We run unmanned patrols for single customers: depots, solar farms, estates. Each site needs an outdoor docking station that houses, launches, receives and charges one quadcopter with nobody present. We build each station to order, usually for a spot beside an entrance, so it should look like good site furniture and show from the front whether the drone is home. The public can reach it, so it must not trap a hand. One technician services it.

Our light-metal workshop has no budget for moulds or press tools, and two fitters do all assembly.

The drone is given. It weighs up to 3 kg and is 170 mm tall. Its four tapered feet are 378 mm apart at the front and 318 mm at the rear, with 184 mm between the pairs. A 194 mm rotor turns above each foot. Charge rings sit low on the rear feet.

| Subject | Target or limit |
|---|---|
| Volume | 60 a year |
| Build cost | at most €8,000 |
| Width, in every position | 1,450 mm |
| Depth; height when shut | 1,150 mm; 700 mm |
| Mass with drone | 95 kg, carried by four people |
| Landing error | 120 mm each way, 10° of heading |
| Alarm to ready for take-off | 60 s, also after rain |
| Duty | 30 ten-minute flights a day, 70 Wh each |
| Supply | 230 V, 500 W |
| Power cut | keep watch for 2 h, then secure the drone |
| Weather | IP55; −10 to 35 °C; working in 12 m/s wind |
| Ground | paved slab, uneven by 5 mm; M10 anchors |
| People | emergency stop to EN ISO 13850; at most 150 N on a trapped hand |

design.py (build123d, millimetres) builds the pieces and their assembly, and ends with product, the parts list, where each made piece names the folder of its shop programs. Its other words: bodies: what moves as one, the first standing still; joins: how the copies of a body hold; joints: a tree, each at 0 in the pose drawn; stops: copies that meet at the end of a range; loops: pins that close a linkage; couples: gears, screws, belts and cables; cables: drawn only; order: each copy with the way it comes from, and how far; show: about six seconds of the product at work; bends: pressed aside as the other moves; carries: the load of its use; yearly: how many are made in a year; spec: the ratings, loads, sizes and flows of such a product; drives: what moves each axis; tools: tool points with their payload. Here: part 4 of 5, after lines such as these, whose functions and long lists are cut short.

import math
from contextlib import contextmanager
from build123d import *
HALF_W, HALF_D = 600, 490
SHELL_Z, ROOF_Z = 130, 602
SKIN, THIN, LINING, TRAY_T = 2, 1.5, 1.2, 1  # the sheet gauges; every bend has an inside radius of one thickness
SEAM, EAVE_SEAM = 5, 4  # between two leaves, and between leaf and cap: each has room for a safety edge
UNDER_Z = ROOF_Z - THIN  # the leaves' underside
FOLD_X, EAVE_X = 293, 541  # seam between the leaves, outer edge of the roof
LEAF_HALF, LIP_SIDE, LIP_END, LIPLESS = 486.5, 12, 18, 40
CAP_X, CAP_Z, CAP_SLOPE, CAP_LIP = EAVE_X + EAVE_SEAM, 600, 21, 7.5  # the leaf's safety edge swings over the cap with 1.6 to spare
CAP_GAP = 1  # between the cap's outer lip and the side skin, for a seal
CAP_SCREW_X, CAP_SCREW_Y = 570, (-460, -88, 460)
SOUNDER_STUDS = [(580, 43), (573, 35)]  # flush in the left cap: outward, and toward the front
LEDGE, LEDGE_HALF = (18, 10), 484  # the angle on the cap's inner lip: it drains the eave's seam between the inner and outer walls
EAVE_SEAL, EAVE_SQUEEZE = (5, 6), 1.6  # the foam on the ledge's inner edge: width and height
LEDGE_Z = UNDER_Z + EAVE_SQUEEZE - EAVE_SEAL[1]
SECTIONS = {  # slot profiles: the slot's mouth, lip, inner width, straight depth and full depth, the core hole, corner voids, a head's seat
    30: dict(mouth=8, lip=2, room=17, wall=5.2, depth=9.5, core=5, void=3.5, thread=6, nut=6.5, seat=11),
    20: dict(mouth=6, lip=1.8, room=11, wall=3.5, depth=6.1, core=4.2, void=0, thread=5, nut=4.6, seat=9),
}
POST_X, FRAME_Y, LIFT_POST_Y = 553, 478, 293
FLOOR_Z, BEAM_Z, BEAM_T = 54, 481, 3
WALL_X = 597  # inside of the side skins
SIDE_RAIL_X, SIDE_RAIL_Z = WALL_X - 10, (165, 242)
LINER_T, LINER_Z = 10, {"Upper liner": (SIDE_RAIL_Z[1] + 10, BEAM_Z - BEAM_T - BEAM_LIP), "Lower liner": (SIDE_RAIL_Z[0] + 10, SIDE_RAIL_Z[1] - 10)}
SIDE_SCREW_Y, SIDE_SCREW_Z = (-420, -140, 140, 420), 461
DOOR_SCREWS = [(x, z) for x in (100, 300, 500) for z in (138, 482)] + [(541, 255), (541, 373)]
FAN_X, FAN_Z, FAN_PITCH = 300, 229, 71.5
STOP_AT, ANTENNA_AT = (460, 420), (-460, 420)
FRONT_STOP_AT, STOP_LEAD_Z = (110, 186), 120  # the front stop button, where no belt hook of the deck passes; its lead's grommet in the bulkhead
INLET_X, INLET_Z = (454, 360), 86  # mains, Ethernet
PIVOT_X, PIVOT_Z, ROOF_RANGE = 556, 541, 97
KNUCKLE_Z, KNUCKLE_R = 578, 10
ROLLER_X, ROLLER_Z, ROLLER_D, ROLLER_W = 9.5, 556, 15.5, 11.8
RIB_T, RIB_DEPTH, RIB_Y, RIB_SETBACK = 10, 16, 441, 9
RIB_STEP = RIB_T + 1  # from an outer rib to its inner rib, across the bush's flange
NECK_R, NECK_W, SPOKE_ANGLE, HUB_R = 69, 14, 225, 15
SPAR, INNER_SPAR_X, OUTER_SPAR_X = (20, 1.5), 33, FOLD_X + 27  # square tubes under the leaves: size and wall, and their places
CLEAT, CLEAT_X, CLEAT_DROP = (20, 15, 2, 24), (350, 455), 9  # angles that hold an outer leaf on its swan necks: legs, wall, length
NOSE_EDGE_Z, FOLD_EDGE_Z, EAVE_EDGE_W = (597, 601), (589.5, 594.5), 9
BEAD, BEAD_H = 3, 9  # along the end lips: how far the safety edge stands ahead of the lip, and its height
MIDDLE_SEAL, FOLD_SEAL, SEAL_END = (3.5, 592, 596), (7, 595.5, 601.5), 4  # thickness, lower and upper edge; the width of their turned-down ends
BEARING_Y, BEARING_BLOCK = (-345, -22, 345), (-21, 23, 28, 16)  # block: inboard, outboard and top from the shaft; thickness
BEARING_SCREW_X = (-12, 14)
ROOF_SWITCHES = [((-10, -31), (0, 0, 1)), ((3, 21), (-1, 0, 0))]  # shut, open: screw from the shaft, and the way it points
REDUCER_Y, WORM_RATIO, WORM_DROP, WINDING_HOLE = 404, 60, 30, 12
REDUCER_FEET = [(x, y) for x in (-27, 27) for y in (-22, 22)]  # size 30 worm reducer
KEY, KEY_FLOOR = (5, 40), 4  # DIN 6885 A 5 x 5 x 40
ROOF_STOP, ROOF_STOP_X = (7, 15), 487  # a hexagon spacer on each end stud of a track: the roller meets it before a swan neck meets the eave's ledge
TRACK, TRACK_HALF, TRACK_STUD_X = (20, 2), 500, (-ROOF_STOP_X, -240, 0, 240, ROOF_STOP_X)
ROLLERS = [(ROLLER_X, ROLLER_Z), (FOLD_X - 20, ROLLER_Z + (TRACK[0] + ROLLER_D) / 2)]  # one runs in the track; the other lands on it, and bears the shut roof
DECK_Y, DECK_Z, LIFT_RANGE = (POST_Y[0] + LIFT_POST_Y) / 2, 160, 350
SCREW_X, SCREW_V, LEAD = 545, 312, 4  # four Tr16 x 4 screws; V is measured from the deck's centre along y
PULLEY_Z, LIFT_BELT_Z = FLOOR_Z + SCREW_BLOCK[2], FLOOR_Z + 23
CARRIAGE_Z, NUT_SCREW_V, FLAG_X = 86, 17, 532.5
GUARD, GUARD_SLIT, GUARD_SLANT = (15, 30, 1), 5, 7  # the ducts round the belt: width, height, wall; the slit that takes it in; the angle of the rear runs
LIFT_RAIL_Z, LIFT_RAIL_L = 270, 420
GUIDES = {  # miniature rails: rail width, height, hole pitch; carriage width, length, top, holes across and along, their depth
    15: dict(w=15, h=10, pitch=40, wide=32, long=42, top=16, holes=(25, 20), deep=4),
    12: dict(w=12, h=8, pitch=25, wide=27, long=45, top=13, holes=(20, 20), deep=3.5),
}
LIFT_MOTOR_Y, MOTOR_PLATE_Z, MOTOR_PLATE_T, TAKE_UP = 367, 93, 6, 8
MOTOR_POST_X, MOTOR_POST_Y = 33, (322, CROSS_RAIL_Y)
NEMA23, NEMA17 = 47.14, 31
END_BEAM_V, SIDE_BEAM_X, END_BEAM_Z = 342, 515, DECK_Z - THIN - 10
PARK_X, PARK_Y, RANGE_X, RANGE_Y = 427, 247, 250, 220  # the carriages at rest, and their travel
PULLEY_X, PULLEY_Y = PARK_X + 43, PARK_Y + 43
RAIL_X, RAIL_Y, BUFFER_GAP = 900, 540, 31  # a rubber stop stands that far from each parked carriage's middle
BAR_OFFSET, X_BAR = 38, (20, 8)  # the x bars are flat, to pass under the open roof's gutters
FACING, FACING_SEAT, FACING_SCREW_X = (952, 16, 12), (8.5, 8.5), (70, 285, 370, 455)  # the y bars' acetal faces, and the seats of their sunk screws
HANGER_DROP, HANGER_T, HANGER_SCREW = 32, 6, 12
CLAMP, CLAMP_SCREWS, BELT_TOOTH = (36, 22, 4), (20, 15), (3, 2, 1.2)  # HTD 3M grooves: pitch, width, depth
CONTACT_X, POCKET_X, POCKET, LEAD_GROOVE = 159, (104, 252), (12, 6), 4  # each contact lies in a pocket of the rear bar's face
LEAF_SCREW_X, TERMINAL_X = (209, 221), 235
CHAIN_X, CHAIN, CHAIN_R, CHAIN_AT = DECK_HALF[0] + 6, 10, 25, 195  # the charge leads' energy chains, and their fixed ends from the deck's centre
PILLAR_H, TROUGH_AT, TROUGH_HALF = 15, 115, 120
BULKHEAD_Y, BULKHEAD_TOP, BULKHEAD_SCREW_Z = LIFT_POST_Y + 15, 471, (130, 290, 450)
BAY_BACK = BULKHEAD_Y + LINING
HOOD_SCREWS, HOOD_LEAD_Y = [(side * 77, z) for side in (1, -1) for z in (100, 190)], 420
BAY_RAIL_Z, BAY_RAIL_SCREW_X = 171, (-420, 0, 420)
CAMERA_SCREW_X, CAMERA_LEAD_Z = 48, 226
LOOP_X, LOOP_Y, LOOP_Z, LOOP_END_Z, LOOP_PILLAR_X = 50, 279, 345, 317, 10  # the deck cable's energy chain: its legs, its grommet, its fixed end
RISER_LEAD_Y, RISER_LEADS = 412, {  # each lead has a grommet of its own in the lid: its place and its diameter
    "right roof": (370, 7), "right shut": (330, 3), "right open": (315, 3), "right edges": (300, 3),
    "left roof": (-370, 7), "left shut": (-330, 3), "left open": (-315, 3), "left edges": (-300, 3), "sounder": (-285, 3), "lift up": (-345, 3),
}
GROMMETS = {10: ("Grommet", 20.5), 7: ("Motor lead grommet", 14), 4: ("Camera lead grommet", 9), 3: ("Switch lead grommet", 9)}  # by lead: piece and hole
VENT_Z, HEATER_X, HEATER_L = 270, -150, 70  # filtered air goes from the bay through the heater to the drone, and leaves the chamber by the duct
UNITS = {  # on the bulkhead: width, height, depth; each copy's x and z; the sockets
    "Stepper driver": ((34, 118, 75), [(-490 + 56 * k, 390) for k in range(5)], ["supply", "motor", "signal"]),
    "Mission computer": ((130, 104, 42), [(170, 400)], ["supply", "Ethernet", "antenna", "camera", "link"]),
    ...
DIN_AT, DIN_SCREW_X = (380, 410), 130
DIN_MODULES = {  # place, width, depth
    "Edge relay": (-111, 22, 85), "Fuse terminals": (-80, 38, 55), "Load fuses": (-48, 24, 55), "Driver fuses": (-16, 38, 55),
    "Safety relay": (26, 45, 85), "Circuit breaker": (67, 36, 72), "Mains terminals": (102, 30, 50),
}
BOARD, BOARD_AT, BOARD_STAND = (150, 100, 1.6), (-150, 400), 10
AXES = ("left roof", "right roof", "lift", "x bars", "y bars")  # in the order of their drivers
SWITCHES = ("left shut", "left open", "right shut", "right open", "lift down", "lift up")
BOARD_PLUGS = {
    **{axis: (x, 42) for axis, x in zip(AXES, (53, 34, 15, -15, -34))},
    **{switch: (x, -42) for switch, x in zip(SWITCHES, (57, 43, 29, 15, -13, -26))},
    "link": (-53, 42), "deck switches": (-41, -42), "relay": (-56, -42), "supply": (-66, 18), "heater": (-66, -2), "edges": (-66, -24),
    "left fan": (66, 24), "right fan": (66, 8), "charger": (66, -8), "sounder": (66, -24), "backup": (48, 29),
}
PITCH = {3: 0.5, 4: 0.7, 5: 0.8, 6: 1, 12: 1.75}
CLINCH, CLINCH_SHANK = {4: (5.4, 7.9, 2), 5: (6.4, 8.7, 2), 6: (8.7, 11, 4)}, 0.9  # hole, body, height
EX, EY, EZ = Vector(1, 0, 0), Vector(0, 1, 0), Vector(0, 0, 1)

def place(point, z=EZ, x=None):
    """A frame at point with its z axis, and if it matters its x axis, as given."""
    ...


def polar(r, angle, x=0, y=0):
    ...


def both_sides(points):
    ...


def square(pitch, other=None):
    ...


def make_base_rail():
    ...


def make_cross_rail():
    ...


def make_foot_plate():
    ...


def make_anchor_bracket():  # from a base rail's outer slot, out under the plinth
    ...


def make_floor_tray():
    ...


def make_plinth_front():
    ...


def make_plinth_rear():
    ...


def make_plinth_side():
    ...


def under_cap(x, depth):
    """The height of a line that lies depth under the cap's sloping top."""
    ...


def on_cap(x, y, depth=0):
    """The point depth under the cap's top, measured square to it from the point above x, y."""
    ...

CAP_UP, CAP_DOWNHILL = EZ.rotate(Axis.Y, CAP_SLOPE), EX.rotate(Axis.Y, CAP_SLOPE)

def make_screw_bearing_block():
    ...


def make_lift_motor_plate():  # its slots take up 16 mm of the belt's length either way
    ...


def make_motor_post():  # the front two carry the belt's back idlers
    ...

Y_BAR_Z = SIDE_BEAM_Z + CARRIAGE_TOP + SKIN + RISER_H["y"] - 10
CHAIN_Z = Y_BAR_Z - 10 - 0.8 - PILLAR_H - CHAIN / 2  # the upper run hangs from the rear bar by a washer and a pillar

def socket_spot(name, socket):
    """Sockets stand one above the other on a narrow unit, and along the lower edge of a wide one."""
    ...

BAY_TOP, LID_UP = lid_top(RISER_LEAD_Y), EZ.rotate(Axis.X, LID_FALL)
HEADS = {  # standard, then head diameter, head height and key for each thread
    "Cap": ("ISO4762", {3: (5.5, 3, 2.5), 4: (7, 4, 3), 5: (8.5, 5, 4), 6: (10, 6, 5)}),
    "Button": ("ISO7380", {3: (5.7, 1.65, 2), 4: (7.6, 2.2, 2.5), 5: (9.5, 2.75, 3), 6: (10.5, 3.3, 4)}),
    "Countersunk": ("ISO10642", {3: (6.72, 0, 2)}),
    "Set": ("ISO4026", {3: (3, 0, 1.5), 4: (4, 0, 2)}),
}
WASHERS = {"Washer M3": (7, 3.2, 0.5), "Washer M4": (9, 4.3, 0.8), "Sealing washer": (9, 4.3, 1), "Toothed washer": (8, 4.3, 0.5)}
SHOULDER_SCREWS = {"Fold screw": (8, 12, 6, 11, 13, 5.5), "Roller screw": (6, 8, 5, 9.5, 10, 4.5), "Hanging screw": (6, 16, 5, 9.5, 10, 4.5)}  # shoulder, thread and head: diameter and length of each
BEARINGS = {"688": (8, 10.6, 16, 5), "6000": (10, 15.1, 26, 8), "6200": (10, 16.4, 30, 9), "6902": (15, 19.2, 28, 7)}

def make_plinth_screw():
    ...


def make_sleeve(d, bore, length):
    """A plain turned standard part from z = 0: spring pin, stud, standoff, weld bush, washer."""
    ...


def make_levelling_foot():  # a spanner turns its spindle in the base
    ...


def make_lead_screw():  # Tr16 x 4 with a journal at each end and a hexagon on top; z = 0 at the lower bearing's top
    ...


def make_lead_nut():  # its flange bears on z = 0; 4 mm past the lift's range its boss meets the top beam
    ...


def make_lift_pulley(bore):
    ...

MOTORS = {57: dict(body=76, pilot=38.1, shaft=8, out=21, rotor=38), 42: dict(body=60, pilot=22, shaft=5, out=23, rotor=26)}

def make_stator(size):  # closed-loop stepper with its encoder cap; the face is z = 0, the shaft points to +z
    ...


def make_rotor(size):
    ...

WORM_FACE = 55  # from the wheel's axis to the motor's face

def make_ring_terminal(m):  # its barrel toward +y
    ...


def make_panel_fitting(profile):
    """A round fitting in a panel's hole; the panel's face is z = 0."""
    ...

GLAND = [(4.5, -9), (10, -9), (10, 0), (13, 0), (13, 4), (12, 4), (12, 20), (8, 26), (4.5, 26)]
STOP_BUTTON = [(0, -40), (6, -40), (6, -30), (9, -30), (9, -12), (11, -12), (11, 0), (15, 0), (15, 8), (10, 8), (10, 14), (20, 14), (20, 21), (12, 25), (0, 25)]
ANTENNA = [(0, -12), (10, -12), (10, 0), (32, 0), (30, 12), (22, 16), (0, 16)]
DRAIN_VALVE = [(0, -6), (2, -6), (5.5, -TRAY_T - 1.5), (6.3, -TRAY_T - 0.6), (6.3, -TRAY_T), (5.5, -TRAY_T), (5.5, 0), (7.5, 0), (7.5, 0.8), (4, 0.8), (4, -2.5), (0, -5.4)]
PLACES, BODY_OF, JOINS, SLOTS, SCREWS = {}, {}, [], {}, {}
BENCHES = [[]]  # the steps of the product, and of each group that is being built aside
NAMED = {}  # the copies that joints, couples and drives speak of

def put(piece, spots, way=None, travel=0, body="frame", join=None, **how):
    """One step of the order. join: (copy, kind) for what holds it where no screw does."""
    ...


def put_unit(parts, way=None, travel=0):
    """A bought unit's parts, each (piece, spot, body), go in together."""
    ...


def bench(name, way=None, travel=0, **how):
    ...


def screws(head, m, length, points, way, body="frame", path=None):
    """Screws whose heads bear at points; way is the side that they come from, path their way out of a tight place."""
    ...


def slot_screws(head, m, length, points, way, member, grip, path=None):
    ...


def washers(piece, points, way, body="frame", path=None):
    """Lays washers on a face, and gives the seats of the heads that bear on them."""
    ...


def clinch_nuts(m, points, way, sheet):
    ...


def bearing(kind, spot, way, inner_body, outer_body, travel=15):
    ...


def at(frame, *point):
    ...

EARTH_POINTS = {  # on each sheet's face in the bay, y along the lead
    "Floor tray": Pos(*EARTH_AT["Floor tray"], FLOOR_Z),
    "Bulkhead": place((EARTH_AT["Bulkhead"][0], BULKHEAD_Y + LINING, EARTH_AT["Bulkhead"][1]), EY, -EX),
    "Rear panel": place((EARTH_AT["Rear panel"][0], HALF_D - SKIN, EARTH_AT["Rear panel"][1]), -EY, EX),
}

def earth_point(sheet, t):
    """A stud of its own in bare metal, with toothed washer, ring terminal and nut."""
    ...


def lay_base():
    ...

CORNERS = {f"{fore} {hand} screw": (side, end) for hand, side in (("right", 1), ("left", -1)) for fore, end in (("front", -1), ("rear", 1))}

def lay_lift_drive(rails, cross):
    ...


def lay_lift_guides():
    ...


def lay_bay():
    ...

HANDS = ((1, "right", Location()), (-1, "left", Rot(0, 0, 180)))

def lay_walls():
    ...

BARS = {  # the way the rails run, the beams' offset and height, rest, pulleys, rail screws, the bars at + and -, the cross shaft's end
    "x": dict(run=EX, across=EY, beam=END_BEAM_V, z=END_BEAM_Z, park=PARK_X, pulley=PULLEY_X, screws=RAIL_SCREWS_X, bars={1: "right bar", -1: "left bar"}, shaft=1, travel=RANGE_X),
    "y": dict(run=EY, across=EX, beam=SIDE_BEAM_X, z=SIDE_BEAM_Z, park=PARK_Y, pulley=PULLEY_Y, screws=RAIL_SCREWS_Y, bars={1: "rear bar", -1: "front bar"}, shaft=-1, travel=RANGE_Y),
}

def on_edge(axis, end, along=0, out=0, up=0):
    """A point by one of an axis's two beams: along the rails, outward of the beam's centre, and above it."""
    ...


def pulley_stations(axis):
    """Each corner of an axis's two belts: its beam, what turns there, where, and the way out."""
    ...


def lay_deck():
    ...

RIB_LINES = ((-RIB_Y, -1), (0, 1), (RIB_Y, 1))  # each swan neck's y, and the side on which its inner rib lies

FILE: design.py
def lay_roof(side, hand, turn):
    outer, inner, ex, ey = f"{hand} outer leaf", f"{hand} inner leaf", side * EX, side * EY

    def upright(x, y, z):
        return turn * place((x, y, z), -EY, EX)

    under = UNDER_Z
    with bench(inner, path=[ex * (TRACK_HALF + 10), EZ * 80]):  # bonded in a fixture, with structural acrylic; it rolls into the tracks from their ends
        skin = put("Inner leaf", turn * Pos(0, 0, under), body=inner)
        put("Inner safety edge", turn, body=inner, path=[-ex, -EZ * 30], join=(skin, "glue"))
        put("Drip strip", upright(0, 0, 0), -EZ, 25, inner, join=(skin, "glue"))
        seal = put("Middle seal", turn * Pos((SEAM - MIDDLE_SEAL[0]) / 2, 0, sum(MIDDLE_SEAL[1:]) / 2), -ex, 10, inner, join=(skin, "glue"))
        put("Middle seal end", [upright(0, end * (LEAF_HALF - SEAL_END / 2), 0) for end in (1, -1)], -ex, 10, inner, join=(seal, "glue"))
        put("Seam seal", turn * place((FOLD_X - SEAM / 2, 0, 0), EX, EY), ex, 10, inner, join=(skin, "glue"))
        spar = put("Inner spar", turn * place((INNER_SPAR_X, 0, under - SPAR[0] / 2), EY), -EZ, 60, inner, join=(skin, "glue"))
        put("Leaf gutter", turn, -EZ, 30, inner, join=(spar, "glue"))
        for y, k in RIB_LINES:
            with bench(f"{hand} inner rib at {y}", -EZ, 60):
                put("Roller rib" if y else "Middle rib", upright(FOLD_X, y + k * RIB_STEP, KNUCKLE_Z), body=inner, join=(skin, "glue"))
                for x, z in ROLLERS if y else ():
                    face = turn * place((x, y + k * (RIB_STEP + RIB_T / 2), z), k * EY)
                    NAMED[f"{hand} stop", side * k] = put("Roller", face * Pos(0, 0, 0.2), k * ey, 15, inner)
                    put("Roller screw", face, k * ey, 25, inner)
    for end in (1, -1):  # the stops shut the tracks behind the leaf, and clamp their ends
        put("Roof stop", place((side * ROOF_STOP_X, end * (FRAME_Y - TRACK[1]), ROLLER_Z), -end * EY, EZ), -end * EY, 25)
    necks, drive = [], Pos(side * PIVOT_X, REDUCER_Y, PIVOT_Z) * turn
    with bench(f"{hand} roof shaft", path=[EZ * 1.8, ex * 4, (ex + EZ) * 8, EZ * 130]):
        shaft = put("Roof shaft", Pos(side * PIVOT_X, 0, PIVOT_Z), body=outer)

        def thread_neck(y, k, way):
            with bench(f"{hand} swan neck at {y}", way, 480):
                necks.append(put("Drive neck" if side * y > 0 else "Swan neck", upright(PIVOT_X, y, PIVOT_Z), body=outer))
                put("Fold bush", turn * place((FOLD_X, y + k * RIB_T / 2, KNUCKLE_Z), -k * EY), k * ey, 15, outer, join=(necks[-1], "press"))
            put("Hub pin", Pos(at(turn, PIVOT_X, y, PIVOT_Z - HUB_R)), EZ, 35, outer, join=(necks[-1], "press"))

        thread_neck(*RIB_LINES[1], -EY)
        for y in (BEARING_Y[1], BEARING_Y[0], BEARING_Y[2]):
            spot = upright(PIVOT_X, y, PIVOT_Z)
            with bench(f"{hand} roof bearing at {y}", math.copysign(1, y) * ey, 480):
                housing = put("Roof bearing block", spot)
                ring, race = bearing("6902", spot * Pos(0, 0, BEARING_BLOCK[3] / 2 - 7), -ey, outer, "frame")
                for (u, v), points in ROOF_SWITCHES if y == BEARING_Y[1] else ():  # they see the middle swan neck's spoke across 2 mm
                    switch = turn * place((PIVOT_X + u, y + BEARING_BLOCK[3] / 2, PIVOT_Z + v), EY, points)
                    put("Roof switch", switch, ey, 15)
                    screws("Cap", 3, 10, [at(switch, 0, 0, 3.5)], ey)
            JOINS.extend([[race, housing, "press"], [ring, shaft, "glue"]])  # retaining compound
        put("Shaft key", drive * Pos(0, 0, KEY_FLOOR), EZ, 10, outer)
        motor = drive * place((-WORM_FACE, 0, -WORM_DROP), EX)
        with bench(f"{hand} roof drive", EY, 100):
            NAMED[f"{hand} reducer"] = put_unit([("Worm", motor, f"{hand} roof motor"), ("Worm wheel", drive, outer), ("Reducer housing", drive, "frame")])[:2]
            NAMED[f"{hand} roof motor"] = put_unit([("Stator 57", motor, "frame"), ("Rotor 57", motor, f"{hand} roof motor")], -ex, 30)
            screws("Cap", 5, 10, [at(motor, *p, -5) for p in square(NEMA23)], -ex)
        for y, k in RIB_LINES[::2]:
            thread_neck(y, k, k * ey)
        cleats = [(turn * place((x, y - k * RIB_T / 2, under), k * EX, -k * EY), -k * ey) for y, k in RIB_LINES for x in CLEAT_X]
        with bench(outer, EZ, 40):  # spar and cleats are bonded in a fixture; six screws free the leaf from its drive
            skin = put("Outer leaf", turn * Pos(0, 0, under), body=outer)
            put("Outer spar", turn * place((OUTER_SPAR_X, 0, under - SPAR[0] / 2), EY), -EZ, 25, outer, join=(skin, "glue"))
            put("Leaf cleat", [spot for spot, _ in cleats], -EZ, 25, outer, join=(skin, "glue"))
            put("Outer safety edge", turn, -EZ, 30, outer, join=(skin, "glue"))
        for spot, way in cleats:
            screws("Button", 4, 10, [at(spot, CLEAT[2], CLEAT_DROP, 0)], way, outer)
    screws("Button", 6, 16, [at(turn, PIVOT_X + x, y, BEAM_Z) for x in BEARING_SCREW_X for y in BEARING_Y], -EZ, path=[-EZ * 52, ex * 100])
    screws("Button", 6, 12, [(side * PIVOT_X + x, REDUCER_Y + y, BEAM_Z) for x, y in REDUCER_FEET], -EZ, path=[-EZ * 52, ex * 100])
    for y, k in RIB_LINES:
        put("Fold screw", turn * place((FOLD_X, y + k * (RIB_T / 2 + 1), KNUCKLE_Z), -k * EY), body=inner, path=[-k * ey * (330 if y else 100), -EZ * 190, ex * 400])
    up = at(turn, *CAP_UP)
    with bench(f"{hand} side skin", ex, 60):
        skin = put(f"Side skin {hand}", turn)
        clinch_nuts(4, [(side * p.X, p.Y, p.Z) for p in [on_cap(CAP_SCREW_X, y, 2 * THIN) for y in CAP_SCREW_Y]], -up, skin)
        put("Winding plug", place((side * (WALL_X + THIN), REDUCER_Y, PIVOT_Z - WORM_DROP), ex), ex, 10, join=(skin, "snap"))
        for piece, z in LINER_Z.items():
            put(piece, place((side * (WALL_X - LINER_T / 2), 0, sum(z) / 2), EX, EZ), -ex, 45, join=(skin, "glue"))
    lower, upper = [washers("Sealing washer", [(side * (WALL_X + THIN), y, z) for y in SIDE_SCREW_Y], ex) for z in (SIDE_RAIL_Z[0], SIDE_SCREW_Z)]
    slot_screws("Button", 4, 8, lower, ex, NAMED[f"{hand} rail"], THIN + WASHERS["Sealing washer"][2])
    screws("Button", 4, 8, upper, ex)
    with bench(f"{hand} cap", path=[ex * 16, EZ * 40]):  # its ledge slides in under the leaf
        cap = put(f"Cap {hand}", turn)
        ledge = put("Eave ledge", turn, -ex, 15, join=(cap, "glue"))
        put("Eave seal", turn * Pos(CAP_X - LEDGE[0] + EAVE_SEAL[0] / 2, 0, LEDGE_Z + EAVE_SEAL[1] / 2), EZ, 15, join=(ledge, "glue"))
        put("Cap side seal", turn * place((WALL_X + THIN + CAP_GAP / 4, 0, under_cap(HALF_W, 5.5)), EX, EZ), -EZ, 15, join=(cap, "glue"))
        for end in (1, -1):
            put("Cap end seal", upright(0, end * (HALF_D - 1.5 * THIN), 0), -EZ, 20, join=(cap, "glue"))
        if side < 0:
            studs = [at(turn, *on_cap(*spot)) for spot in SOUNDER_STUDS]
            put("Cap stud", [place(p, -up) for p in studs], up, 12, join=(cap, "press"))
            put("Sounder", place((studs[0] + studs[1]) / 2 - up * THIN, -up, studs[1] - studs[0]), -up, 20)
            put("Nut M3", [place(p - up * (THIN + 2), -up) for p in studs], -up, 20)
    screws("Button", 4, 6, washers("Sealing washer", [(side * p.X, p.Y, p.Z) for p in [on_cap(CAP_SCREW_X, y) for y in CAP_SCREW_Y]], up), up)


def lay_rear_panel():
    inside = HALF_D - SKIN
    outside, spot = inside + LINING, place((0, inside, 0), EY, -EX)
    with bench("rear panel", EY, 60):
        panel = put("Rear panel", spot)
        put("Wiper", spot, -EY, 15, join=(panel, "glue"))
        earth_point("Rear panel", LINING)
        for side in (1, -1):
            fan = put("Fan", place((side * FAN_X, inside, FAN_Z), -EY), -EY, 15)
            put("Filter grille", place((side * FAN_X, outside, FAN_Z), EY), EY, 15)
            screws("Button", 4, 16, [(side * FAN_X + x, outside + 8, FAN_Z + z) for x, z in square(FAN_PITCH)], EY)
        put("Duct seal", place((-FAN_X, inside - 25, FAN_Z), -EY), -EY, 15, join=(fan, "glue"))
        for piece, nut, (x, z) in (("Stop button", "Nut M22", STOP_AT), ("Antenna", "Nut M20", ANTENNA_AT)):
            put(piece, place((x, outside, z), EY), EY, 50)
            put(nut, place((x, inside, z), -EY), -EY, 50)
    screws("Button", 4, 8, [(x, outside, z) for x, z in both_sides(DOOR_SCREWS)], EY)


lay_lift_drive(*lay_base())
lay_lift_guides()
lay_bay()
lay_walls()
lay_deck()
for roof in HANDS:
    lay_roof(*roof)
lay_rear_panel()
ORDER = [{**s, "steps": [t for t in s["steps"] if t["put"]]} if "group" in s else s for s in BENCHES[0]]


def copies(piece, shape):
    return [spot * shape for spot in PLACES[piece]]


# ---------------------------------------------------------------- cables

CABLES = []
LANE_Y, TRUNK_Z = (416, 422, 428, 434, 440), (275, 282, 289, 296, 303, 310, 317)
SLACK_Y, SLACK_Z = 450, 110  # the rear panel's leads hang down in loops: it comes 0.5 m away on them, and then each is unplugged


def run(d, corners, body="frame"):
    """The points of a lead that goes from corner to corner and bends at three and a half diameters."""
    corners = [Vector(p) for p in corners]
    ways = [(b - a).normalized() for a, b in zip(corners, corners[1:])]
    points = [[body, corners[0], ways[0]]]
    for corner, before, after in zip(corners[1:], ways, ways[1:]):
        back = 3.5 * d * math.tan(math.radians(before.get_angle(after)) / 2)
        points += [[body, corner - before * back, before], [body, corner + after * back, after]]
    return points + [[body, corners[-1], ways[-1]]]


def lead(d, points, finish="black rubber"):
    CABLES.append({"d": d, "finish": finish, "through": points})


def bundled(d, start, end, finish="black rubber", moving=()):
    """A lead in the bay. Each end is a list of corners; from its last it goes out to its lane, and up or down to the bundle. moving: its points on the roof."""
    lane, level = LANE_Y[len(CABLES) % len(LANE_Y)], TRUNK_Z[len(CABLES) % len(TRUNK_Z)]
    ends = []
    for corners in (start, end):
        x, y, z = corners[-1]
        ends.append([*corners, (x, y, level)] if z > BAY_TOP or LANE_Y[0] <= y <= SLACK_Y else [*corners, (x, lane, z), (x, lane, level)])
    lead(d, [*moving, *run(d, ends[0] + ends[1][::-1])], finish)


def linked(d, start, end, lane, finish="black rubber"):
    """A short lead in the bay, straight across its lane."""
    lead(d, run(d, [*start, *[(x, lane, z) for x, _, z in (start[-1], end[-1])], *end[::-1]]), finish)


def service_loop(start, x, y=SLACK_Y, z=SLACK_Z):
    """From a plug on the rear panel, down and along to x, where the lead rises again."""
    u, _, w = start[-1]
    return [*start, (u, y, w), (u, y, z), (x, y, z)]


def socket(name, which, number=0):
    (_, _, depth), spots, _ = UNITS[name]
    u, v = socket_spot(name, which)
    return [(spots[number][0] - u, BAY_BACK + depth, spots[number][1] + v)]


def terminal(name, shoulder, along):
    x, _, depth = DIN_MODULES[name]
    return [(DIN_AT[0] + x + along, BAY_BACK + depth - 16, DIN_AT[1] + shoulder * 32)]


def plug(name):
    u, v = BOARD_PLUGS[name]
    return [(BOARD_AT[0] - u, BULKHEAD_Y + BOARD_STAND + BOARD[2], BOARD_AT[1] + v)]


def heater_socket(side):
    return [(HEATER_X + side * 15, BAY_BACK + HEATER_L - 15, VENT_Z - z) for z in (44, 70)]


def over_lid(name, *corners):
    """A lead from the roof's drives ends above its grommet."""
    x, (_, y, _) = RISER_LEADS[name][0], corners[-1]
    return [*corners, (x, y, BAY_TOP + 20), (x, RISER_LEAD_Y, BAY_TOP + 20)]


def wire_supply():
    mains, ethernet = [[(x, FRAME_Y + GLAND[-1][1], INLET_Z)] for x in INLET_X]
    floor, wall, panel = [[tuple(at(spot, 0, y, 2.7)) for y in ((14,) if sheet == "Floor tray" else (14, 34))] for sheet, spot in EARTH_POINTS.items()]
    linked(8, mains, terminal("Mains terminals", -1, 2), 440)
    linked(7, terminal("Mains terminals", 1, 8), terminal("Circuit breaker", 1, -9), 398)
    linked(7, terminal("Circuit breaker", -1, 4), socket("Power supply", "mains"), 398)
    for end, along, lane in ((socket("Power supply", "earth"), -12, 376), (floor, 9, 408), (wall, -7, 370)):
        linked(3, terminal("Mains terminals", -1, along), end, lane, "#8fae2a plastic")
    (x, y, z), = terminal("Mains terminals", -1, 13)
    lead(3, run(3, service_loop(panel, 140, SLACK_Y + 8, SLACK_Z + 20) + [(140, SLACK_Y + 8, SLACK_Z + 50), (x, SLACK_Y + 8, SLACK_Z + 50), (x, SLACK_Y + 8, z), (x, y, z)]), "#8fae2a plastic")  # the longest of the panel's leads
    linked(8, socket("Power supply", "output"), terminal("Load fuses", -1, 7), 404)
    bundled(8, terminal("Load fuses", 1, 8), socket("Backup battery", "supply"))
    bundled(6, terminal("Load fuses", 1, 0), socket("Drone charger", "supply"))
    bundled(6, terminal("Load fuses", 1, -8), heater_socket(1))
    bundled(8, socket("Backup battery", "output"), terminal("Fuse terminals", -1, 14))
    linked(8, terminal("Fuse terminals", 1, 14), terminal("Safety relay", 1, 4), 408)
    linked(3, terminal("Fuse terminals", 1, 5), terminal("Safety relay", 1, -6), 392)
    linked(8, terminal("Safety relay", -1, 14), terminal("Driver fuses", -1, -14), 408)
    (x, y, z), = terminal("Safety relay", 1, 16)
    button = [(STOP_AT[0], HALF_D - SKIN + LINING + STOP_BUTTON[0][1], STOP_AT[1])]
    lead(4, run(4, service_loop(button, x, LANE_Y[2]) + [(x, LANE_Y[2], z), (x, y, z)]))
    bundled(5, terminal("Fuse terminals", 1, -9), plug("supply"))
    bundled(4, terminal("Fuse terminals", 1, -2), socket("Mission computer", "supply"))
    linked(3, terminal("Fuse terminals", 1, -16), terminal("Edge relay", 1, -7), 400)
    bundled(6, socket("Drone charger", "output"), socket("Deck distributor", "charge"))
    bundled(6.5, ethernet + [(INLET_X[1], LANE_Y[-1], INLET_Z)], socket("Mission computer", "Ethernet"), "grey plastic")
    bundled(4, service_loop([(ANTENNA_AT[0], HALF_D - SKIN + LINING + ANTENNA[0][1], ANTENNA_AT[1])], -370), socket("Mission computer", "antenna"))
    bundled(4, [(0, BULKHEAD_Y - 8, z) for z in (BAY_RAIL_Z + 32, CAMERA_LEAD_Z)], socket("Mission computer", "camera"))


def wire_edges():
    """Each half's two safety edges are in series, across the fold's axis. From the outer one a lead follows the middle swan neck, and loops over the shaft: the loop slackens as the roof opens."""
    bead, z, beside = LEAF_HALF - THIN - BEAD, ROOF_Z - LIP_END + 2, RIB_T / 2 + 3
    for side, hand, _ in HANDS:
        inner, outer = [run(2, [(side * (FOLD_X + k * u), y, w) for u, y, w in ((22, bead, z), (22, bead - 8, z), (8, bead - 8, KNUCKLE_Z))][::-k], f"{hand} {leaf} leaf") for k, leaf in ((-1, "inner"), (1, "outer"))]
        lead(2, inner + outer, "grey plastic")
    arc = [(*polar(NECK_R + NECK_W / 2, angle, PIVOT_X, PIVOT_Z), beside) for angle in (140, 178, SPOKE_ANGLE)]
    loop = HUB_R + 7
    hub = [(*polar(loop, SPOKE_ANGLE - angle, PIVOT_X, PIVOT_Z), beside) for angle in (0, 45, 90)]
    neck = [(FOLD_X + 1, FOLD_EDGE_Z[0], 25), (FOLD_X + 1, KNUCKLE_Z - 3, 25), (OUTER_SPAR_X + 20, KNUCKLE_Z - 3, 25), (OUTER_SPAR_X + 80, ROOF_Z - 10, beside), *arc, *hub]
    for side, hand, _ in HANDS:
        x, z = side * (PIVOT_X + 36), BEAM_Z + BEAM_T + 4
        fixed = over_lid(f"{hand} edges", (side * (PIVOT_X + loop), side * 12, PIVOT_Z), (side * (PIVOT_X + loop), side * 12, PIVOT_Z - loop), (x, side * 12, z), (x, BULKHEAD_Y + 20, z))
        bundled(3, fixed, terminal("Edge relay", -1, 5 * side), "grey plastic", run(3, [(side * u, side * v, w) for u, w, v in neck], f"{hand} outer leaf"))
    bundled(3, terminal("Edge relay", 1, 5), plug("edges"), "grey plastic")
    x, y = SOUNDER_STUDS[1]
    down = [(-x + 6, -y - 24, under_cap(x, 8)), (-PIVOT_X - 32, -y - 24, PIVOT_Z + 14), (-PIVOT_X - 32, -y - 24, BEAM_Z + 12), (-PIVOT_X - 32, BULKHEAD_Y + 8, BEAM_Z + 12)]
    bundled(3, over_lid("sounder", *down), plug("sounder"))


def wire_controls():
    motors = {"lift": [(0, y, MOTOR_PLATE_Z + MOTOR_PLATE_T + MOTORS[57]["body"] + 2) for y in (LIFT_MOTOR_Y + 25, HOOD_LEAD_Y)]}
    motors |= {f"{axis} bars": socket("Deck distributor", f"{axis} motor") for axis in BARS}
    switches = {"lift down": [(-FLAG_X, LIFT_POST_Y + 10, CARRIAGE_Z)]}
    switches["lift up"] = over_lid("lift up", (1.5 - FLAG_X, LIFT_POST_Y + 6, CARRIAGE_Z + LIFT_RANGE + 6), (36 - POST_X, LIFT_POST_Y + 6, BAY_TOP + 20))
    for side, hand, _ in HANDS:
        motors[f"{hand} roof"] = [(x, RISER_LEAD_Y, PIVOT_Z - WORM_DROP) for x in (side * (PIVOT_X - WORM_FACE - MOTORS[57]["body"] - 20), RISER_LEADS[f"{hand} roof"][0])]
        y, low = side * (BEARING_Y[1] + BEARING_BLOCK[3] / 2 + 3.5), BEAM_Z + BEAM_T + 4
        for k, (state, ((u, v), points)) in enumerate(zip(("shut", "open"), ROOF_SWITCHES)):
            tail, x, turn_in = Vector(PIVOT_X + u, y, PIVOT_Z + v) - Vector(points) * 10, PIVOT_X + 28 + 4 * k, BULKHEAD_Y + 12 + 4 * k
            corners = [tail, (x, y, tail.Z) if k else (tail.X, y, low), (x, y, low), (x, turn_in, low)]
            switches[f"{hand} {state}"] = over_lid(f"{hand} {state}", *[(side * a, b, c) for a, b, c in corners])
        bundled(3, service_loop([(side * (FAN_X + x), HALF_D - SKIN - 15, FAN_Z) for x in (40, 55)], side * 100, z=SLACK_Z - 35), plug(f"{hand} fan"))
    for number, axis in enumerate(AXES):
        bundled(4.5, terminal("Driver fuses", 1, 7 * number - 14), socket("Stepper driver", "supply", number))
        bundled(7, socket("Stepper driver", "motor", number), motors[axis])
        bundled(4, plug(axis), socket("Stepper driver", "signal", number), "grey plastic")
    for name in SWITCHES:
        bundled(3, switches[name], plug(name), "grey plastic")
    bundled(4, socket("Deck distributor", "switches"), plug("deck switches"), "grey plastic")
    bundled(3, terminal("Safety relay", 1, -14), plug("relay"), "grey plastic")
    bundled(4, socket("Mission computer", "link"), plug("link"), "grey plastic")
    bundled(4, socket("Backup battery", "status"), plug("backup"), "grey plastic")
    bundled(3, socket("Drone charger", "enable"), plug("charger"), "grey plastic")
    bundled(3, heater_socket(-1), plug("heater"), "grey plastic")


def wire_deck():
    box = on_edge("x", 1, -LOOP_X, 10, -16)  # the junction box's sockets face forward, under the rear beam
    (x, y, z), = socket("Deck distributor", "deck")
    hanging, rising = LOOP_END_Z - 19, END_BEAM_Z - 24
    chain = [["frame", Vector(u, LOOP_Y, rising - v), way] for u, v, way in ((LOOP_X, 2, -EZ), (0, 2 + LOOP_X, -EX), (-LOOP_X, 2, EZ))] + [["deck", Vector(-LOOP_X, LOOP_Y, rising), EZ]]
    lead(10, run(10, [(x, y, z), (x, y + 45, z), (x, y + 45, LOOP_Z), (x, LOOP_Y, LOOP_Z), (x, LOOP_Y, hanging)]) + chain)
    lead(14, [["frame", Vector(LOOP_X, LOOP_Y, hanging), -EZ], *chain], "black plastic")
    cap = 10 + HANGER_T + MOTORS[42]["body"] + 20
    x_motor, y_motor = on_edge("x", 1, -PULLEY_X, -cap, 8 - HANGER_DROP), on_edge("y", 1, PULLEY_Y, -cap, 8 - HANGER_DROP)
    start = box - EX * 20
    lead(6, run(6, [start, (start.X, x_motor.Y - 30, box.Z), x_motor - EY * 30, x_motor], "deck"))
    start = box + EX * 10
    lead(6, run(6, [start, (start.X, y_motor.Y, box.Z), y_motor - EX * 60, y_motor], "deck"))
    tail, outside = on_edge("x", 1, -PARK_X - CLAMP[0] / 2 - 29.5, 15.5), box.Y + 14
    lead(3, run(3, [tail, tail - EX * 13, (tail.X - 13, outside, box.Z - 4), (box.X - 28, outside, box.Z)], "deck"), "grey plastic")
    tail, start = on_edge("y", 1, PARK_Y + CLAMP[0] / 2 + 29.5, 15.5), box + EX * 20
    lead(3, run(3, [tail, (tail.X, outside, tail.Z), (130, outside, box.Z), (130, box.Y - 40, box.Z), start - EY * 40, start], "deck"), "grey plastic")
    bar_y, fixed_y, low = DECK_Y + PARK_Y + BAR_OFFSET, DECK_Y + CHAIN_AT, CHAIN_Z - 2 * CHAIN_R
    bend_y, groove = fixed_y - 38, bar_y - 10 - FACING[2] + POCKET[1] - LEAD_GROOVE / 2
    for side in (1, -1):  # each charge lead is tied under the deck, passes 16 under the cross shaft, and rolls in its chain
        start, x = box + EX * (5 * side - 5), side * CHAIN_X
        fixed = [start, (start.X, fixed_y + 25, box.Z), (side * 350, fixed_y + 25, box.Z), (side * 410, fixed_y + 25, low + 6), (x, fixed_y + 25, low + 6), (x, fixed_y - 6, low), (x, fixed_y - 16, low)]
        loop = [["rear bar", Vector(x, bend_y - u, low + v), way] for u, v, way in ((0, 0, -EY), (CHAIN_R, CHAIN_R, EZ), (0, 2 * CHAIN_R, EY))]
        moving = [(x, bar_y - 45, CHAIN_Z), (x, groove - 6, CHAIN_Z), (x, groove - 6, Y_BAR_Z), (side * FACING[0] / 2, groove, Y_BAR_Z), (side * (TERMINAL_X + 14), groove, Y_BAR_Z)]
        lead(4, run(4, fixed, "deck") + loop + run(4, moving, "rear bar"))
        ends = ["deck", Vector(x, fixed_y - 16, low), -EY], ["rear bar", Vector(x, bar_y - 16, CHAIN_Z), EY]
        lead(CHAIN, [ends[0], *loop, ends[1]], "black plastic")


def wire_front_stop():
    """An angled plug turns the lead down. It passes over the front belt guard, then lies on the floor tray under the deck, and rises to its grommet."""
    x, z = FRONT_STOP_AT
    front, behind, rise = 35 - HALF_D, DECK_Y - SCREW_V + 5, BULKHEAD_Y - 30
    low, over = FLOOR_Z + 3, FLOOR_Z + GUARD[1] + 11
    bundled(4, [(x, front, z - 6), (x, front, over), (x, behind, over), (x, behind, low), (x, rise, low), (x, rise, STOP_LEAD_Z)], terminal("Safety relay", 1, 10))


wire_supply()
wire_controls()
wire_edges()
wire_deck()
wire_front_stop()

# ---------------------------------------------------------------- the product

SILVER, DARK, BLACK = "#c6c5cc paint", "#23282a paint", "#1b1e20 paint"
BLACK_ANODISED, GREY_ANODISED = "#1b1e20 anodised aluminium", "#727a7c anodised aluminium"
SHEET, PLATE, PROFILE = "aluminium 5052-H32", "aluminium 6061-T6", "aluminium 6063-T6"
MADE = [  # material, finish, pieces
    (SHEET, SILVER, ["Outer leaf", "Inner leaf", "Cap right", "Cap left", "Front surround", "Lower panel", "Stop panel", "Side skin right", "Side skin left", "Rear panel"]),
    (SHEET, DARK, ["Window frame", "Rear frame", "Floor tray", "Bulkhead", "Top beam right", "Top beam left", "Upper hook", "Lower hook", "Leaf gutter"]),
    (SHEET, "#565c5f paint", ["Deck plate"]),
    (SHEET, "aluminium", ["Rail packer", "Switch packer", "Chain trough", "Eave ledge"]),
    (SHEET, BLACK_ANODISED, ["Bar bracket"]),
    (PROFILE, "aluminium", ["Inner spar", "Outer spar", "Leaf cleat", "Corner bracket"]),
    (PROFILE, BLACK_ANODISED, ["Base rail", "Cross rail", "Post", "Front post", "Side rail", "Bay rail", "End beam", "Side beam", "Deck rib", "X bar", "Y bar", "Track", "End gutter"]),
    (PROFILE, GREY_ANODISED, ["Mullion", "Cross bar"]),
    (PLATE, BLACK_ANODISED, ["Riser", "X riser", "Corner block", "Lift bracket A", "Lift bracket B", "Screw bearing block", "Swan neck", "Drive neck"]),
    (PLATE, "aluminium", ["Foot plate", "Roller rib", "Middle rib", "Roof bearing block", "Lift motor plate", "Motor post", "Beam spacer", "Motor hanger", "Bearing hanger", "Idler hanger", "Belt clamp", "Belt jaw"]),
    ("stainless steel 303", "stainless steel", ["Roof shaft", "X cross shaft", "Y cross shaft"]),
    ("stainless steel 304", "stainless steel", ["Anchor bracket"]),
    ("acetal (POM)", "black plastic", ["Roller", "Fold bush", "Contact carrier", "X pad", "Y pad"]),
    ("ASA", "black plastic", ["Air duct", "Lift hood"]),
    ("phosphor bronze", "gold", ["Contact leaf"]),
    ("plywood", "rosewood", ["Plinth front", "Plinth rear", "Plinth side"]),  # veneered marine plywood
    ("PC", "clear", ["Pane"]),
    ("PVC", "black plastic", ["Side belt guard", "Front belt guard", "Rear belt guard"]),
    ("foam", "black rubber", ["Glazing tape", "Wiper", "Door gasket", "Surround tape", "Corner seal", "Upper liner", "Lower liner", "Eave seal", "Cap side seal", "Cap end seal", "Lid side seal", "Lid rear seal", "Gutter plug"]),  # closed-cell EPDM
    ("foam", "black rubber", ["Seam seal", "Middle seal", "Middle seal end", "Drip strip", "Bay side seal", "Duct seal", "Stop seal"]),
    ("FR4", "green plastic", ["Controller board"]),
]


def thread(d, start, end, male=False, pitch=None):
    return {"male": male, "d": d, "pitch": pitch or PITCH[d], "from": list(start), "to": list(end)}


def tapped(d, points, z0, z1):
    return [thread(d, (*p, z0), (*p, z1)) for p in points]


def unit(name, finish, grams, material=None, **more):
    return {"bought": name, "finish": finish, "grams": grams, **({"material": material} if material else {}), **more}


def guide_unit(rail, carriage, name, size, length):
    g = GUIDES[size]
    holes = tapped(3, [p[::-1] for p in square(*g["holes"])], g["top"], g["top"] - g["deep"])
    name = f"miniature linear guide {name}, {length} mm, blackened stainless, with wipers"
    return {rail: unit(name, "blackened steel", round({15: 1.06, 12: 0.65}[size] * length), "stainless steel 420"), carriage: unit(name, "blackened steel", 56, "stainless steel 420", threads=holes)}


REDUCER = "worm gearbox size 30, 60:1, hollow shaft 14, flange NEMA 23, worm with a hand-winding socket"
LARGE_MOTOR = "57 mm closed-loop stepper motor NEMA 23, 24 V 4 A 1.9 N m, 1000-line encoder, IP65"
SMALL_MOTOR = "42 mm closed-loop stepper motor NEMA 17, 24 V 2.3 A 0.8 N m, 1000-line encoder, IP65"
LEAD_SCREW = "lead screw Tr16x4, blackened stainless, with machined journals, winding hexagon and bronze flange nut"
IDLER = "toothed idler pulley HTD 3M, 20 teeth, on two sealed ball bearings"
DRONE = "patrol quadcopter with its battery, charge rings on the rear legs"
BOUGHT = {  # screws and nuts in what moves, and set screws, go in with medium thread locker
    **{piece: {"bought": f"{HEADS[head][0]} M{m}x{length}", "finish": "stainless steel"} for piece, (head, m, length) in SCREWS.items()},
    **{piece: unit(f"slot nut {piece[-2:]}, slot {SECTIONS[int(piece[9:11])]['mouth']}" + ", with spring ball" * ("30" in piece), "stainless steel", int(piece[9:11]) // 10 * 3 - 4, "stainless steel 304", threads=tapped(int(piece[-1]), [(0, 0)], -0.3, -SECTIONS[int(piece[9:11])]["nut"])) for piece in PLACES if piece.startswith("Slot nut")},
    **{f"Bearing {kind} {ring} ring": {"bought": f"BEARING {kind}"} for kind in BEARINGS for ring in ("inner", "outer")},
    **{f"Clinch nut M{m}": {"bought": f"CLINCH M{m}"} for m in CLINCH},
    **{piece: unit(f"shoulder screw ISO 7379 {d} x {length}, M{m}, with locking patch", "stainless steel", 2 * d - 5, "stainless steel 304", threads=[thread(m, (0, 0, 0), (0, 0, -threaded), True)]) for piece, (d, length, m, threaded, _, _) in SHOULDER_SCREWS.items()},
    **{piece: unit(f"ring terminal M{m}, tinned, for 1.5 mm2", "zinc steel", 1, "copper") for piece, m in (("Earth lug", 4), ("Charge lug", 3))},
    **{piece: unit(f"flat inductive proximity switch 24 V, NPN, all metals at 4 mm, {face} sensing, IP68", "black plastic", 12) for piece, face in (("Proximity switch", "front"), ("Roof switch", "top"))},
    **{f"Nut M{m}": unit(f"lock nut M{m}x1.5 for panel fittings", "black plastic", 3, "PA6", threads=[thread(m, (0, 0, 0), (0, 0, 5), pitch=1.5)]) for m in (20, 22)},
    "Plinth screw": {"bought": "TAPPING 3.5x13", "finish": "stainless steel"},
    "Nut M4": {"bought": "ISO4032 M4", "finish": "stainless steel"},
    "Nut M3": {"bought": "ISO4032 M3", "finish": "stainless steel"},
    "Washer M3": {"bought": "ISO7089 M3", "finish": "stainless steel"},
    "Washer M4": {"bought": "ISO7089 M4", "finish": "stainless steel"},
    "Sealing washer": unit("washer M4, 9 x 4.3 x 1, with a bonded EPDM face", "stainless steel", 0.3, "stainless steel 304"),
    "Toothed washer": unit("toothed lock washer DIN 6797 A 4.3", "stainless steel", 0.12, "stainless steel 304"),
    "Hub pin": unit("coiled spring pin ISO 8750 5 x 30", "stainless steel", 3, "stainless steel 304"),
    "Track stud": {"bought": "STUD M4x8", "finish": "blackened steel"},
    "Earth stud": {"bought": "STUD M4x8", "finish": "zinc steel"},
    "Bracket stud": {"bought": "STUD M3x8", "finish": "zinc steel"},
    "Cap stud": {"bought": "STUD M3x8", "finish": SILVER},
    **{piece: unit(f"hexagon spacer M4 x {length} with a stud of 6", "zinc steel", length // 3, "mild steel S235", threads=[thread(4, (0, 0, 0), (0, 0, -6), True), thread(4, (0, 0, length), (0, 0, length - 7))]) for piece, length in (("Switch flag", 12), ("Chain pillar", PILLAR_H))},
    "Roof stop": unit(f"hexagon spacer M4 x {ROOF_STOP[1]}, tapped through", "stainless steel", 4, "stainless steel 303", threads=tapped(4, [(0, 0)], 0, ROOF_STOP[1])),
    "Chain end": unit("end bracket of an energy chain 10 x 10, with strain relief", "black plastic", 2, "PA6-GF30"),
    "Deck chain end": unit("side-mounted end bracket of an energy chain 14 x 14, with strain relief", "black plastic", 5, "PA6-GF30"),
    "Rubber stop": unit("rubber buffer 15 x 13 with an M4 stud", "black rubber", 5, "rubber NR", threads=[thread(4, (0, 0, 0), (0, 0, -7), True)]),
    "Board standoff": {"bought": "STANDOFF M3x10"},
    "Heat-set insert": {"bought": "INSERT M4x6"},
    "Door standoff": {"bought": "STANDOFF M4x10"},
    "Weld bush": unit("weld bush M4 x 8, ISO 13918 IT", "aluminium", 1, SHEET, threads=tapped(4, [(0, 0)], 8, 0)),
    "Shaft key": unit("parallel key DIN 6885 A 5 x 5 x 40", "stainless steel", 8, "stainless steel 304"),
    "Levelling foot": unit("levelling foot M12, base 36, with locking patch, spanner size 17", "stainless steel", 68, "stainless steel 304", threads=[thread(12, (0, 0, 8), (0, 0, 45), True)]),
    **guide_unit("Lift rail", "Lift carriage", "MGN15C", 15, LIFT_RAIL_L),
    **guide_unit("X rail", "X carriage", "MGN12H", 12, RAIL_X),
    **guide_unit("Y rail", "Y carriage", "MGN12H", 12, RAIL_Y),
    "Lead screw": unit(LEAD_SCREW, "blackened steel", 503, "stainless steel 304"),
    "Lead nut": unit(LEAD_SCREW, "bronze", 112, "phosphor bronze", threads=tapped(4, [(0, k * NUT_SCREW_V) for k in (1, -1)], 0, -8)),
    **{piece: unit(f"timing pulley HTD 5M, 20 teeth, bore {bore}", "aluminium", 30, PLATE, threads=[thread(4, (12, 0, 17), (bore / 2, 0, 17))]) for piece, bore in (("Screw pulley", 10), ("Lift motor pulley", 8))},
    **{piece: unit(f"timing pulley HTD 3M, 20 teeth, bore {bore}", "aluminium", 9, PLATE, threads=[thread(3, (0, 8, 3.2), (0, bore / 2, 3.2))]) for piece, bore in (("Shaft pulley", 8), ("Bar motor pulley", 5))},
    "Idler wheel": unit(IDLER, "aluminium", 8, PLATE),
    "Idler sleeve": unit(IDLER, "stainless steel", 6, "stainless steel 304"),
    "Lift belt": unit("endless timing belt HTD 3660-5M, 9 wide", "black rubber", 130, "rubber CR"),
    "X belt": unit("open timing belt HTD 3M, 9 wide", "black rubber", 42, "rubber CR"),
    "Y belt": unit("open timing belt HTD 3M, 9 wide", "black rubber", 27, "rubber CR"),
    "Stator 57": unit(LARGE_MOTOR, BLACK, 850),
    "Rotor 57": unit(LARGE_MOTOR, "steel", 350),
    "Stator 42": unit(SMALL_MOTOR, BLACK, 410, threads=tapped(3, square(NEMA17), 0, -5)),

    "Rotor 42": unit(SMALL_MOTOR, "steel", 150),
    "Worm": unit(REDUCER, "steel", 55),
    "Worm wheel": unit(REDUCER, "bronze", 300),
    "Reducer housing": unit(REDUCER, "#5b6f86 paint", 800, threads=[
        *tapped(6, REDUCER_FEET, BEAM_Z + BEAM_T - PIVOT_Z, BEAM_Z + BEAM_T - PIVOT_Z + 11),
        *[thread(5, (-WORM_FACE, y, z - WORM_DROP), (8 - WORM_FACE, y, z - WORM_DROP)) for y, z in square(NEMA23)]]),
    "Stepper driver": unit("closed-loop stepper driver 24 V 7 A peak, RS-485 Modbus, torque limit set while running, quick-stop input", BLACK, 260),
    "Mission computer": unit("fanless computer 24 V 20 W with LTE router and drone radio link", "#3d4246 paint", 520),
    "Power supply": unit("enclosed power supply 100-240 V to 24 V 21 A 500 W, fused, with earth stud", "aluminium", 1300),
    "Drone charger": unit("battery charger module 24 V in, 230 W, with enable input", "aluminium", 380),
    "Backup battery": unit("DC UPS 24 V 20 A with LiFePO4 battery 25.6 V 6 Ah, fuse, protection board, thermistor, and contacts for mains failure and low battery", "#2c3f66 plastic", 1500),
    "Heater": unit("fan heater 24 V 200 W, PTC, touch-safe, with enable input, thermostat and thermal fuse", "black plastic", 380, threads=tapped(4, square(FAN_PITCH), 0, 12)),
    "Deck distributor": unit("distribution box with five keyed sockets, 24 V 12 A", "grey plastic", 90),
    "DIN rail": unit("DIN rail EN 60715 35 x 7.5, 280 long", "zinc steel", 91),
    "Mains terminals": unit("terminal block 230 V: live, neutral and five earths", "grey plastic", 60, "PA6"),
    "Circuit breaker": unit("residual current breaker with overcurrent trip 230 V 6 A 30 mA, two poles", "light grey plastic", 190, "PA6"),
    "Safety relay": unit("safety contactor 24 V coil, 25 A DC, forced contacts", "#d8b21c plastic", 240, "PA6"),
    "Edge relay": unit("safety relay 24 V for two circuits of safety edges with 8.2 kohm end resistors, 10 ms", "#d8b21c plastic", 130, "PA6"),
    **{piece: unit(f"miniature pressure-sensitive safety edge 24 V, self-adhesive, {length} long with corner joints, trips at 25 N, IP67", "black rubber", grams, "rubber EPDM") for piece, length, grams in (("Inner safety edge", 1570, 30), ("Outer safety edge", 2470, 55))},
    "Hood seal": unit("self-adhesive EPDM foam strip 8 x 4, 800 long", "black rubber", 4, "foam"),
    "Sounder": unit("piezo sounder 24 V 20 mA, 95 dB, IP67", "black plastic", 8),
    "Fuse terminals": unit("fused terminal block 24 V, five ways: 1, 2, 2, 1 and 16 A", "grey plastic", 75, "PA6"),
    "Load fuses": unit("fused terminal block 24 V, three ways: 10, 12 and 20 A", "grey plastic", 45, "PA6"),
    "Driver fuses": unit("fused terminal block 24 V, five ways of 5 A, slow", "grey plastic", 75, "PA6"),
    "Fan": unit("fan 80 x 25, 24 V 5 W, 110 m3/h, IP55, with plug", "black plastic", 95, threads=tapped(4, square(FAN_PITCH), 0, 25)),  # the right one blows into the bay, the left one draws from the chamber through the duct
    "Filter grille": unit("louvred fan guard 80 with filter mat, IP55", "light grey plastic", 35),
    "Vent louvre": unit("louvred fan guard 80 with gasket and filter mat, IP55", "black plastic", 35),
    "Stop button": unit("emergency stop button 22 mm, two break contacts, keyed M12 plug, IP65", "#c0281e plastic", 55, threads=[thread(22, (0, 0, 0), (0, 0, -12), True, 1.5)]),
    "Antenna": unit("puck antenna LTE and 2.4 GHz, with SMA plug, IP67", "black plastic", 70, threads=[thread(20, (0, 0, 0), (0, 0, -12), True, 1.5)]),
    "Cable gland": unit("cable gland M20 with cord grip, IP68", "black plastic", 14, "PA6", threads=[thread(20, (0, 0, 0), (0, 0, -9), True, 1.5)]),
    **{piece: unit(f"membrane grommet for a {hole} hole and a {d} mm lead, IP67", "black rubber", round(hole ** 2 / 150, 1), "rubber EPDM") for d, (piece, hole) in GROMMETS.items()},
    "Winding plug": unit("blind grommet for a 12 hole, IP67", "black rubber", 0.6, "rubber EPDM"),
    "Drain valve": unit("duckbill drain grommet for an 11 hole", "black rubber", 0.4, "rubber EPDM"),
    "Deck camera": unit("deck camera 24 V 4 W with lamps and climate probe, IP67", "aluminium", 75),
    "Junction box": unit("potted distribution box with plugs and a bracket for its energy chain, IP67", "black plastic", 60),
    "Drone airframe": unit(DRONE, "#2a2d2f plastic", 1750, prop=True),
    "Drone cover": unit(DRONE, "#84898b plastic", 90, prop=True),
    "Drone propeller": unit(DRONE, "#45494b plastic", 12, prop=True),
}
PIECES = {piece: {"folder": piece.lower().replace(" ", "_"), "material": material, "finish": finish} for material, finish, names in MADE for piece in names} | BOUGHT
PIECES["Contact leaf"]["flexible"] = True


def hinge(name, on, point, axis, moves=None, **more):
    return {"name": name, "type": "hinge", "on": on, "moves": moves or name, "at": Vector(point), "axis": Vector(axis), **more}


def slide(name, on, point, axis, travel, moves=None, **more):
    return {"name": name, "type": "slide", "on": on, "moves": moves or name, "at": Vector(point), "axis": Vector(axis), "range": [0, travel], **more}


ROOF_OPEN = {"left roof": ROOF_RANGE, "right roof": ROOF_RANGE}
JOINTS, LOOPS, STOPS, COUPLES, DRIVES = [], [], [], [], []
# Near shut the roof is a toggle, so no torque limit would spare a finger: safety edges guard the three seams, the front and rear rims and both eaves.
# They are never muted. A touched edge stops both roof drivers by wire within 30 ms, whichever way they run, and they then take only a move back.
# The sounder warns for 3 s, and the last 20 degrees go at 2 degrees a second: the stop takes 0.3 mm in a seam or at an eave, and 1.3 at most at a rim.
# Over its first 3 degrees each driver weighs its half: with 1.5 N m more than the bare roof asks (10 mm of snow), the roof shuts again.
# A dry roof opens at full speed. After rain, which the computer's weather service reports, the first 20 degrees take 20 s, while the inner leaves drain into their gutters.
for side, hand, _ in HANDS:
    JOINTS += [
        hinge(f"{hand} roof", "frame", (side * PIVOT_X, 0, PIVOT_Z), side * EY, f"{hand} outer leaf", range=[0, ROOF_RANGE]),
        hinge(f"{hand} fold", f"{hand} outer leaf", (side * FOLD_X, 0, KNUCKLE_Z), -side * EY, f"{hand} inner leaf"),
        hinge(f"{hand} roof motor", "frame", (side * (PIVOT_X - WORM_FACE), REDUCER_Y, PIVOT_Z - WORM_DROP), side * EX),
    ]
    LOOPS.append({"between": ["frame", f"{hand} inner leaf"], "type": "slot", "at": [side * ROLLER_X, -FRAME_Y + 14, ROLLER_Z], "axis": EY, "along": EX})
    STOPS += [{"joint": f"{hand} roof", "at": 0, "between": [NAMED[f"{hand} stop", end], track]} for end, track in ((-1, "Track-1"), (1, "Track-2"))]
    COUPLES.append({"follows": f"{hand} roof motor", "drive": f"{hand} roof", "ratio": WORM_RATIO, "between": NAMED[f"{hand} reducer"], "unit": True})
    DRIVES.append({"joint": f"{hand} roof", "by": NAMED[f"{hand} roof motor"], "rated": 20, "peak": 35, "speed": 9, "brake": True})

JOINTS += [
    slide("lift", "frame", (0, DECK_Y, DECK_Z), EZ, LIFT_RANGE, "deck", after=ROOF_OPEN),  # no latch: the controller waits for the open switches
    hinge("lift motor", "frame", (0, LIFT_MOTOR_Y, LIFT_BELT_Z), EZ),
    *[hinge(body, "frame", (side * SCREW_X, DECK_Y + end * SCREW_V, LIFT_BELT_Z), EZ) for body, (side, end) in CORNERS.items()],
    *[hinge(f"{hand} back idler", "frame", (side * MOTOR_POST_X, MOTOR_POST_Y[0], LIFT_BELT_Z), EZ) for side, hand, _ in HANDS],
    slide("take-off", "deck", (0, DECK_Y, DECK_Z), EZ, 600, "drone", loose=True, after=ROOF_OPEN),  # the drone's free flight
]
COUPLES += [{"follows": body, "drive": "lift", "ratio": -360 / LEAD, "between": [NAMED[body]["screw"], NAMED[body]["nut"]], "unit": True} for body in CORNERS]
COUPLES.append({"follows": "lift motor", "drive": "rear right screw", "ratio": 1, "between": [NAMED["lift pulley"], NAMED["rear right screw"]["pulley"]], "belt": "Lift belt-1"})
COUPLES += [{"follows": f"{hand} back idler", "drive": "lift motor", "between": [NAMED[f"{hand} back idler"], NAMED["lift pulley"]], "belt": "Lift belt-1", "crossed": True} for _, hand, _ in HANDS]
DRIVES.append({"joint": "lift", "by": NAMED["lift motor"], "rated": 300, "peak": 700, "speed": 20, "brake": True})

for axis, a in BARS.items():
    lead, other, spin = a["bars"][1], a["bars"][-1], a["run"].cross(EZ)
    JOINTS += [slide(f"{axis} bars", "deck", on_edge(axis, 1, a["park"]), -a["run"], a["travel"], lead), slide(other, "deck", on_edge(axis, 1, -a["park"]), a["run"], a["travel"])]
    JOINTS += [hinge(f"{axis} {kind}", "deck", point, spin) for end, kind, point, _ in pulley_stations(axis) if (end, kind) != (-1, "shaft")]
    COUPLES += [
        {"follows": f"{axis} motor", "drive": f"{axis} bars", "ratio": 6, "between": [NAMED[axis, 1, "motor"], NAMED[lead, 1]], "belt": NAMED[axis, 1, "belt"]},
        {"follows": other, "drive": f"{axis} motor", "ratio": 1 / 6, "between": [NAMED[other, 1], NAMED[axis, 1, "motor"]], "belt": NAMED[axis, 1, "belt"]},
        {"follows": f"{axis} shaft", "drive": f"{axis} motor", "between": [NAMED[axis, 1, "shaft"], NAMED[axis, 1, "motor"]], "belt": NAMED[axis, 1, "belt"]},
        {"follows": f"{axis} idler", "drive": f"{axis} shaft", "between": [NAMED[axis, -1, "idler"], NAMED[axis, -1, "shaft"]], "belt": NAMED[axis, -1, "belt"]},
    ]
    DRIVES.append({"joint": f"{axis} bars", "by": NAMED[f"{axis} motor"], "rated": 50, "peak": 80, "speed": 40})  # stalled, too weak to need a guard; it holds the contacts with 24 N

if __name__ == "__main__":
    assembly = Compound(children=[
        *copies("Base rail", make_base_rail()),  # Base rail
        *copies("Cross rail", make_cross_rail()),  # Cross rail
        *copies("Foot plate", make_foot_plate()),  # Foot plate
        *copies("Levelling foot", make_levelling_foot()),  # Levelling foot
        *copies("Anchor bracket", make_anchor_bracket()),  # Anchor bracket
        *copies("Floor tray", make_floor_tray()),  # Floor tray
        *copies("Earth stud", make_sleeve(4, 0, 8)),  # Earth stud
        *copies("Toothed washer", make_sleeve(*WASHERS["Toothed washer"])),  # Toothed washer
        *copies("Earth lug", make_ring_terminal(4)),  # Earth lug
        *copies("Drain valve", make_panel_fitting(DRAIN_VALVE)),  # Drain valve
        *copies("Cable gland", make_panel_fitting(GLAND)),  # Cable gland
        *copies("Plinth front", make_plinth_front()),  # Plinth front
        *copies("Plinth rear", make_plinth_rear()),  # Plinth rear
        *copies("Plinth side", make_plinth_side()),  # Plinth side
        *copies("Plinth screw", make_plinth_screw()),  # Plinth screw
        *copies("Screw bearing block", make_screw_bearing_block()),  # Screw bearing block
        *copies("Lead screw", make_lead_screw()),  # Lead screw
        *copies("Lead nut", make_lead_nut()),  # Lead nut
        *copies("Screw pulley", make_lift_pulley(10)),  # Screw pulley
        *copies("Motor post", make_motor_post()),  # Motor post
        *copies("Lift motor plate", make_lift_motor_plate()),  # Lift motor plate
        *copies("Stator 57", make_stator(57)),  # Stator 57
        *copies("Rotor 57", make_rotor(57)),  # Rotor 57
        *copies("Lift motor pulley", make_lift_pulley(8)),  # Lift motor pulley
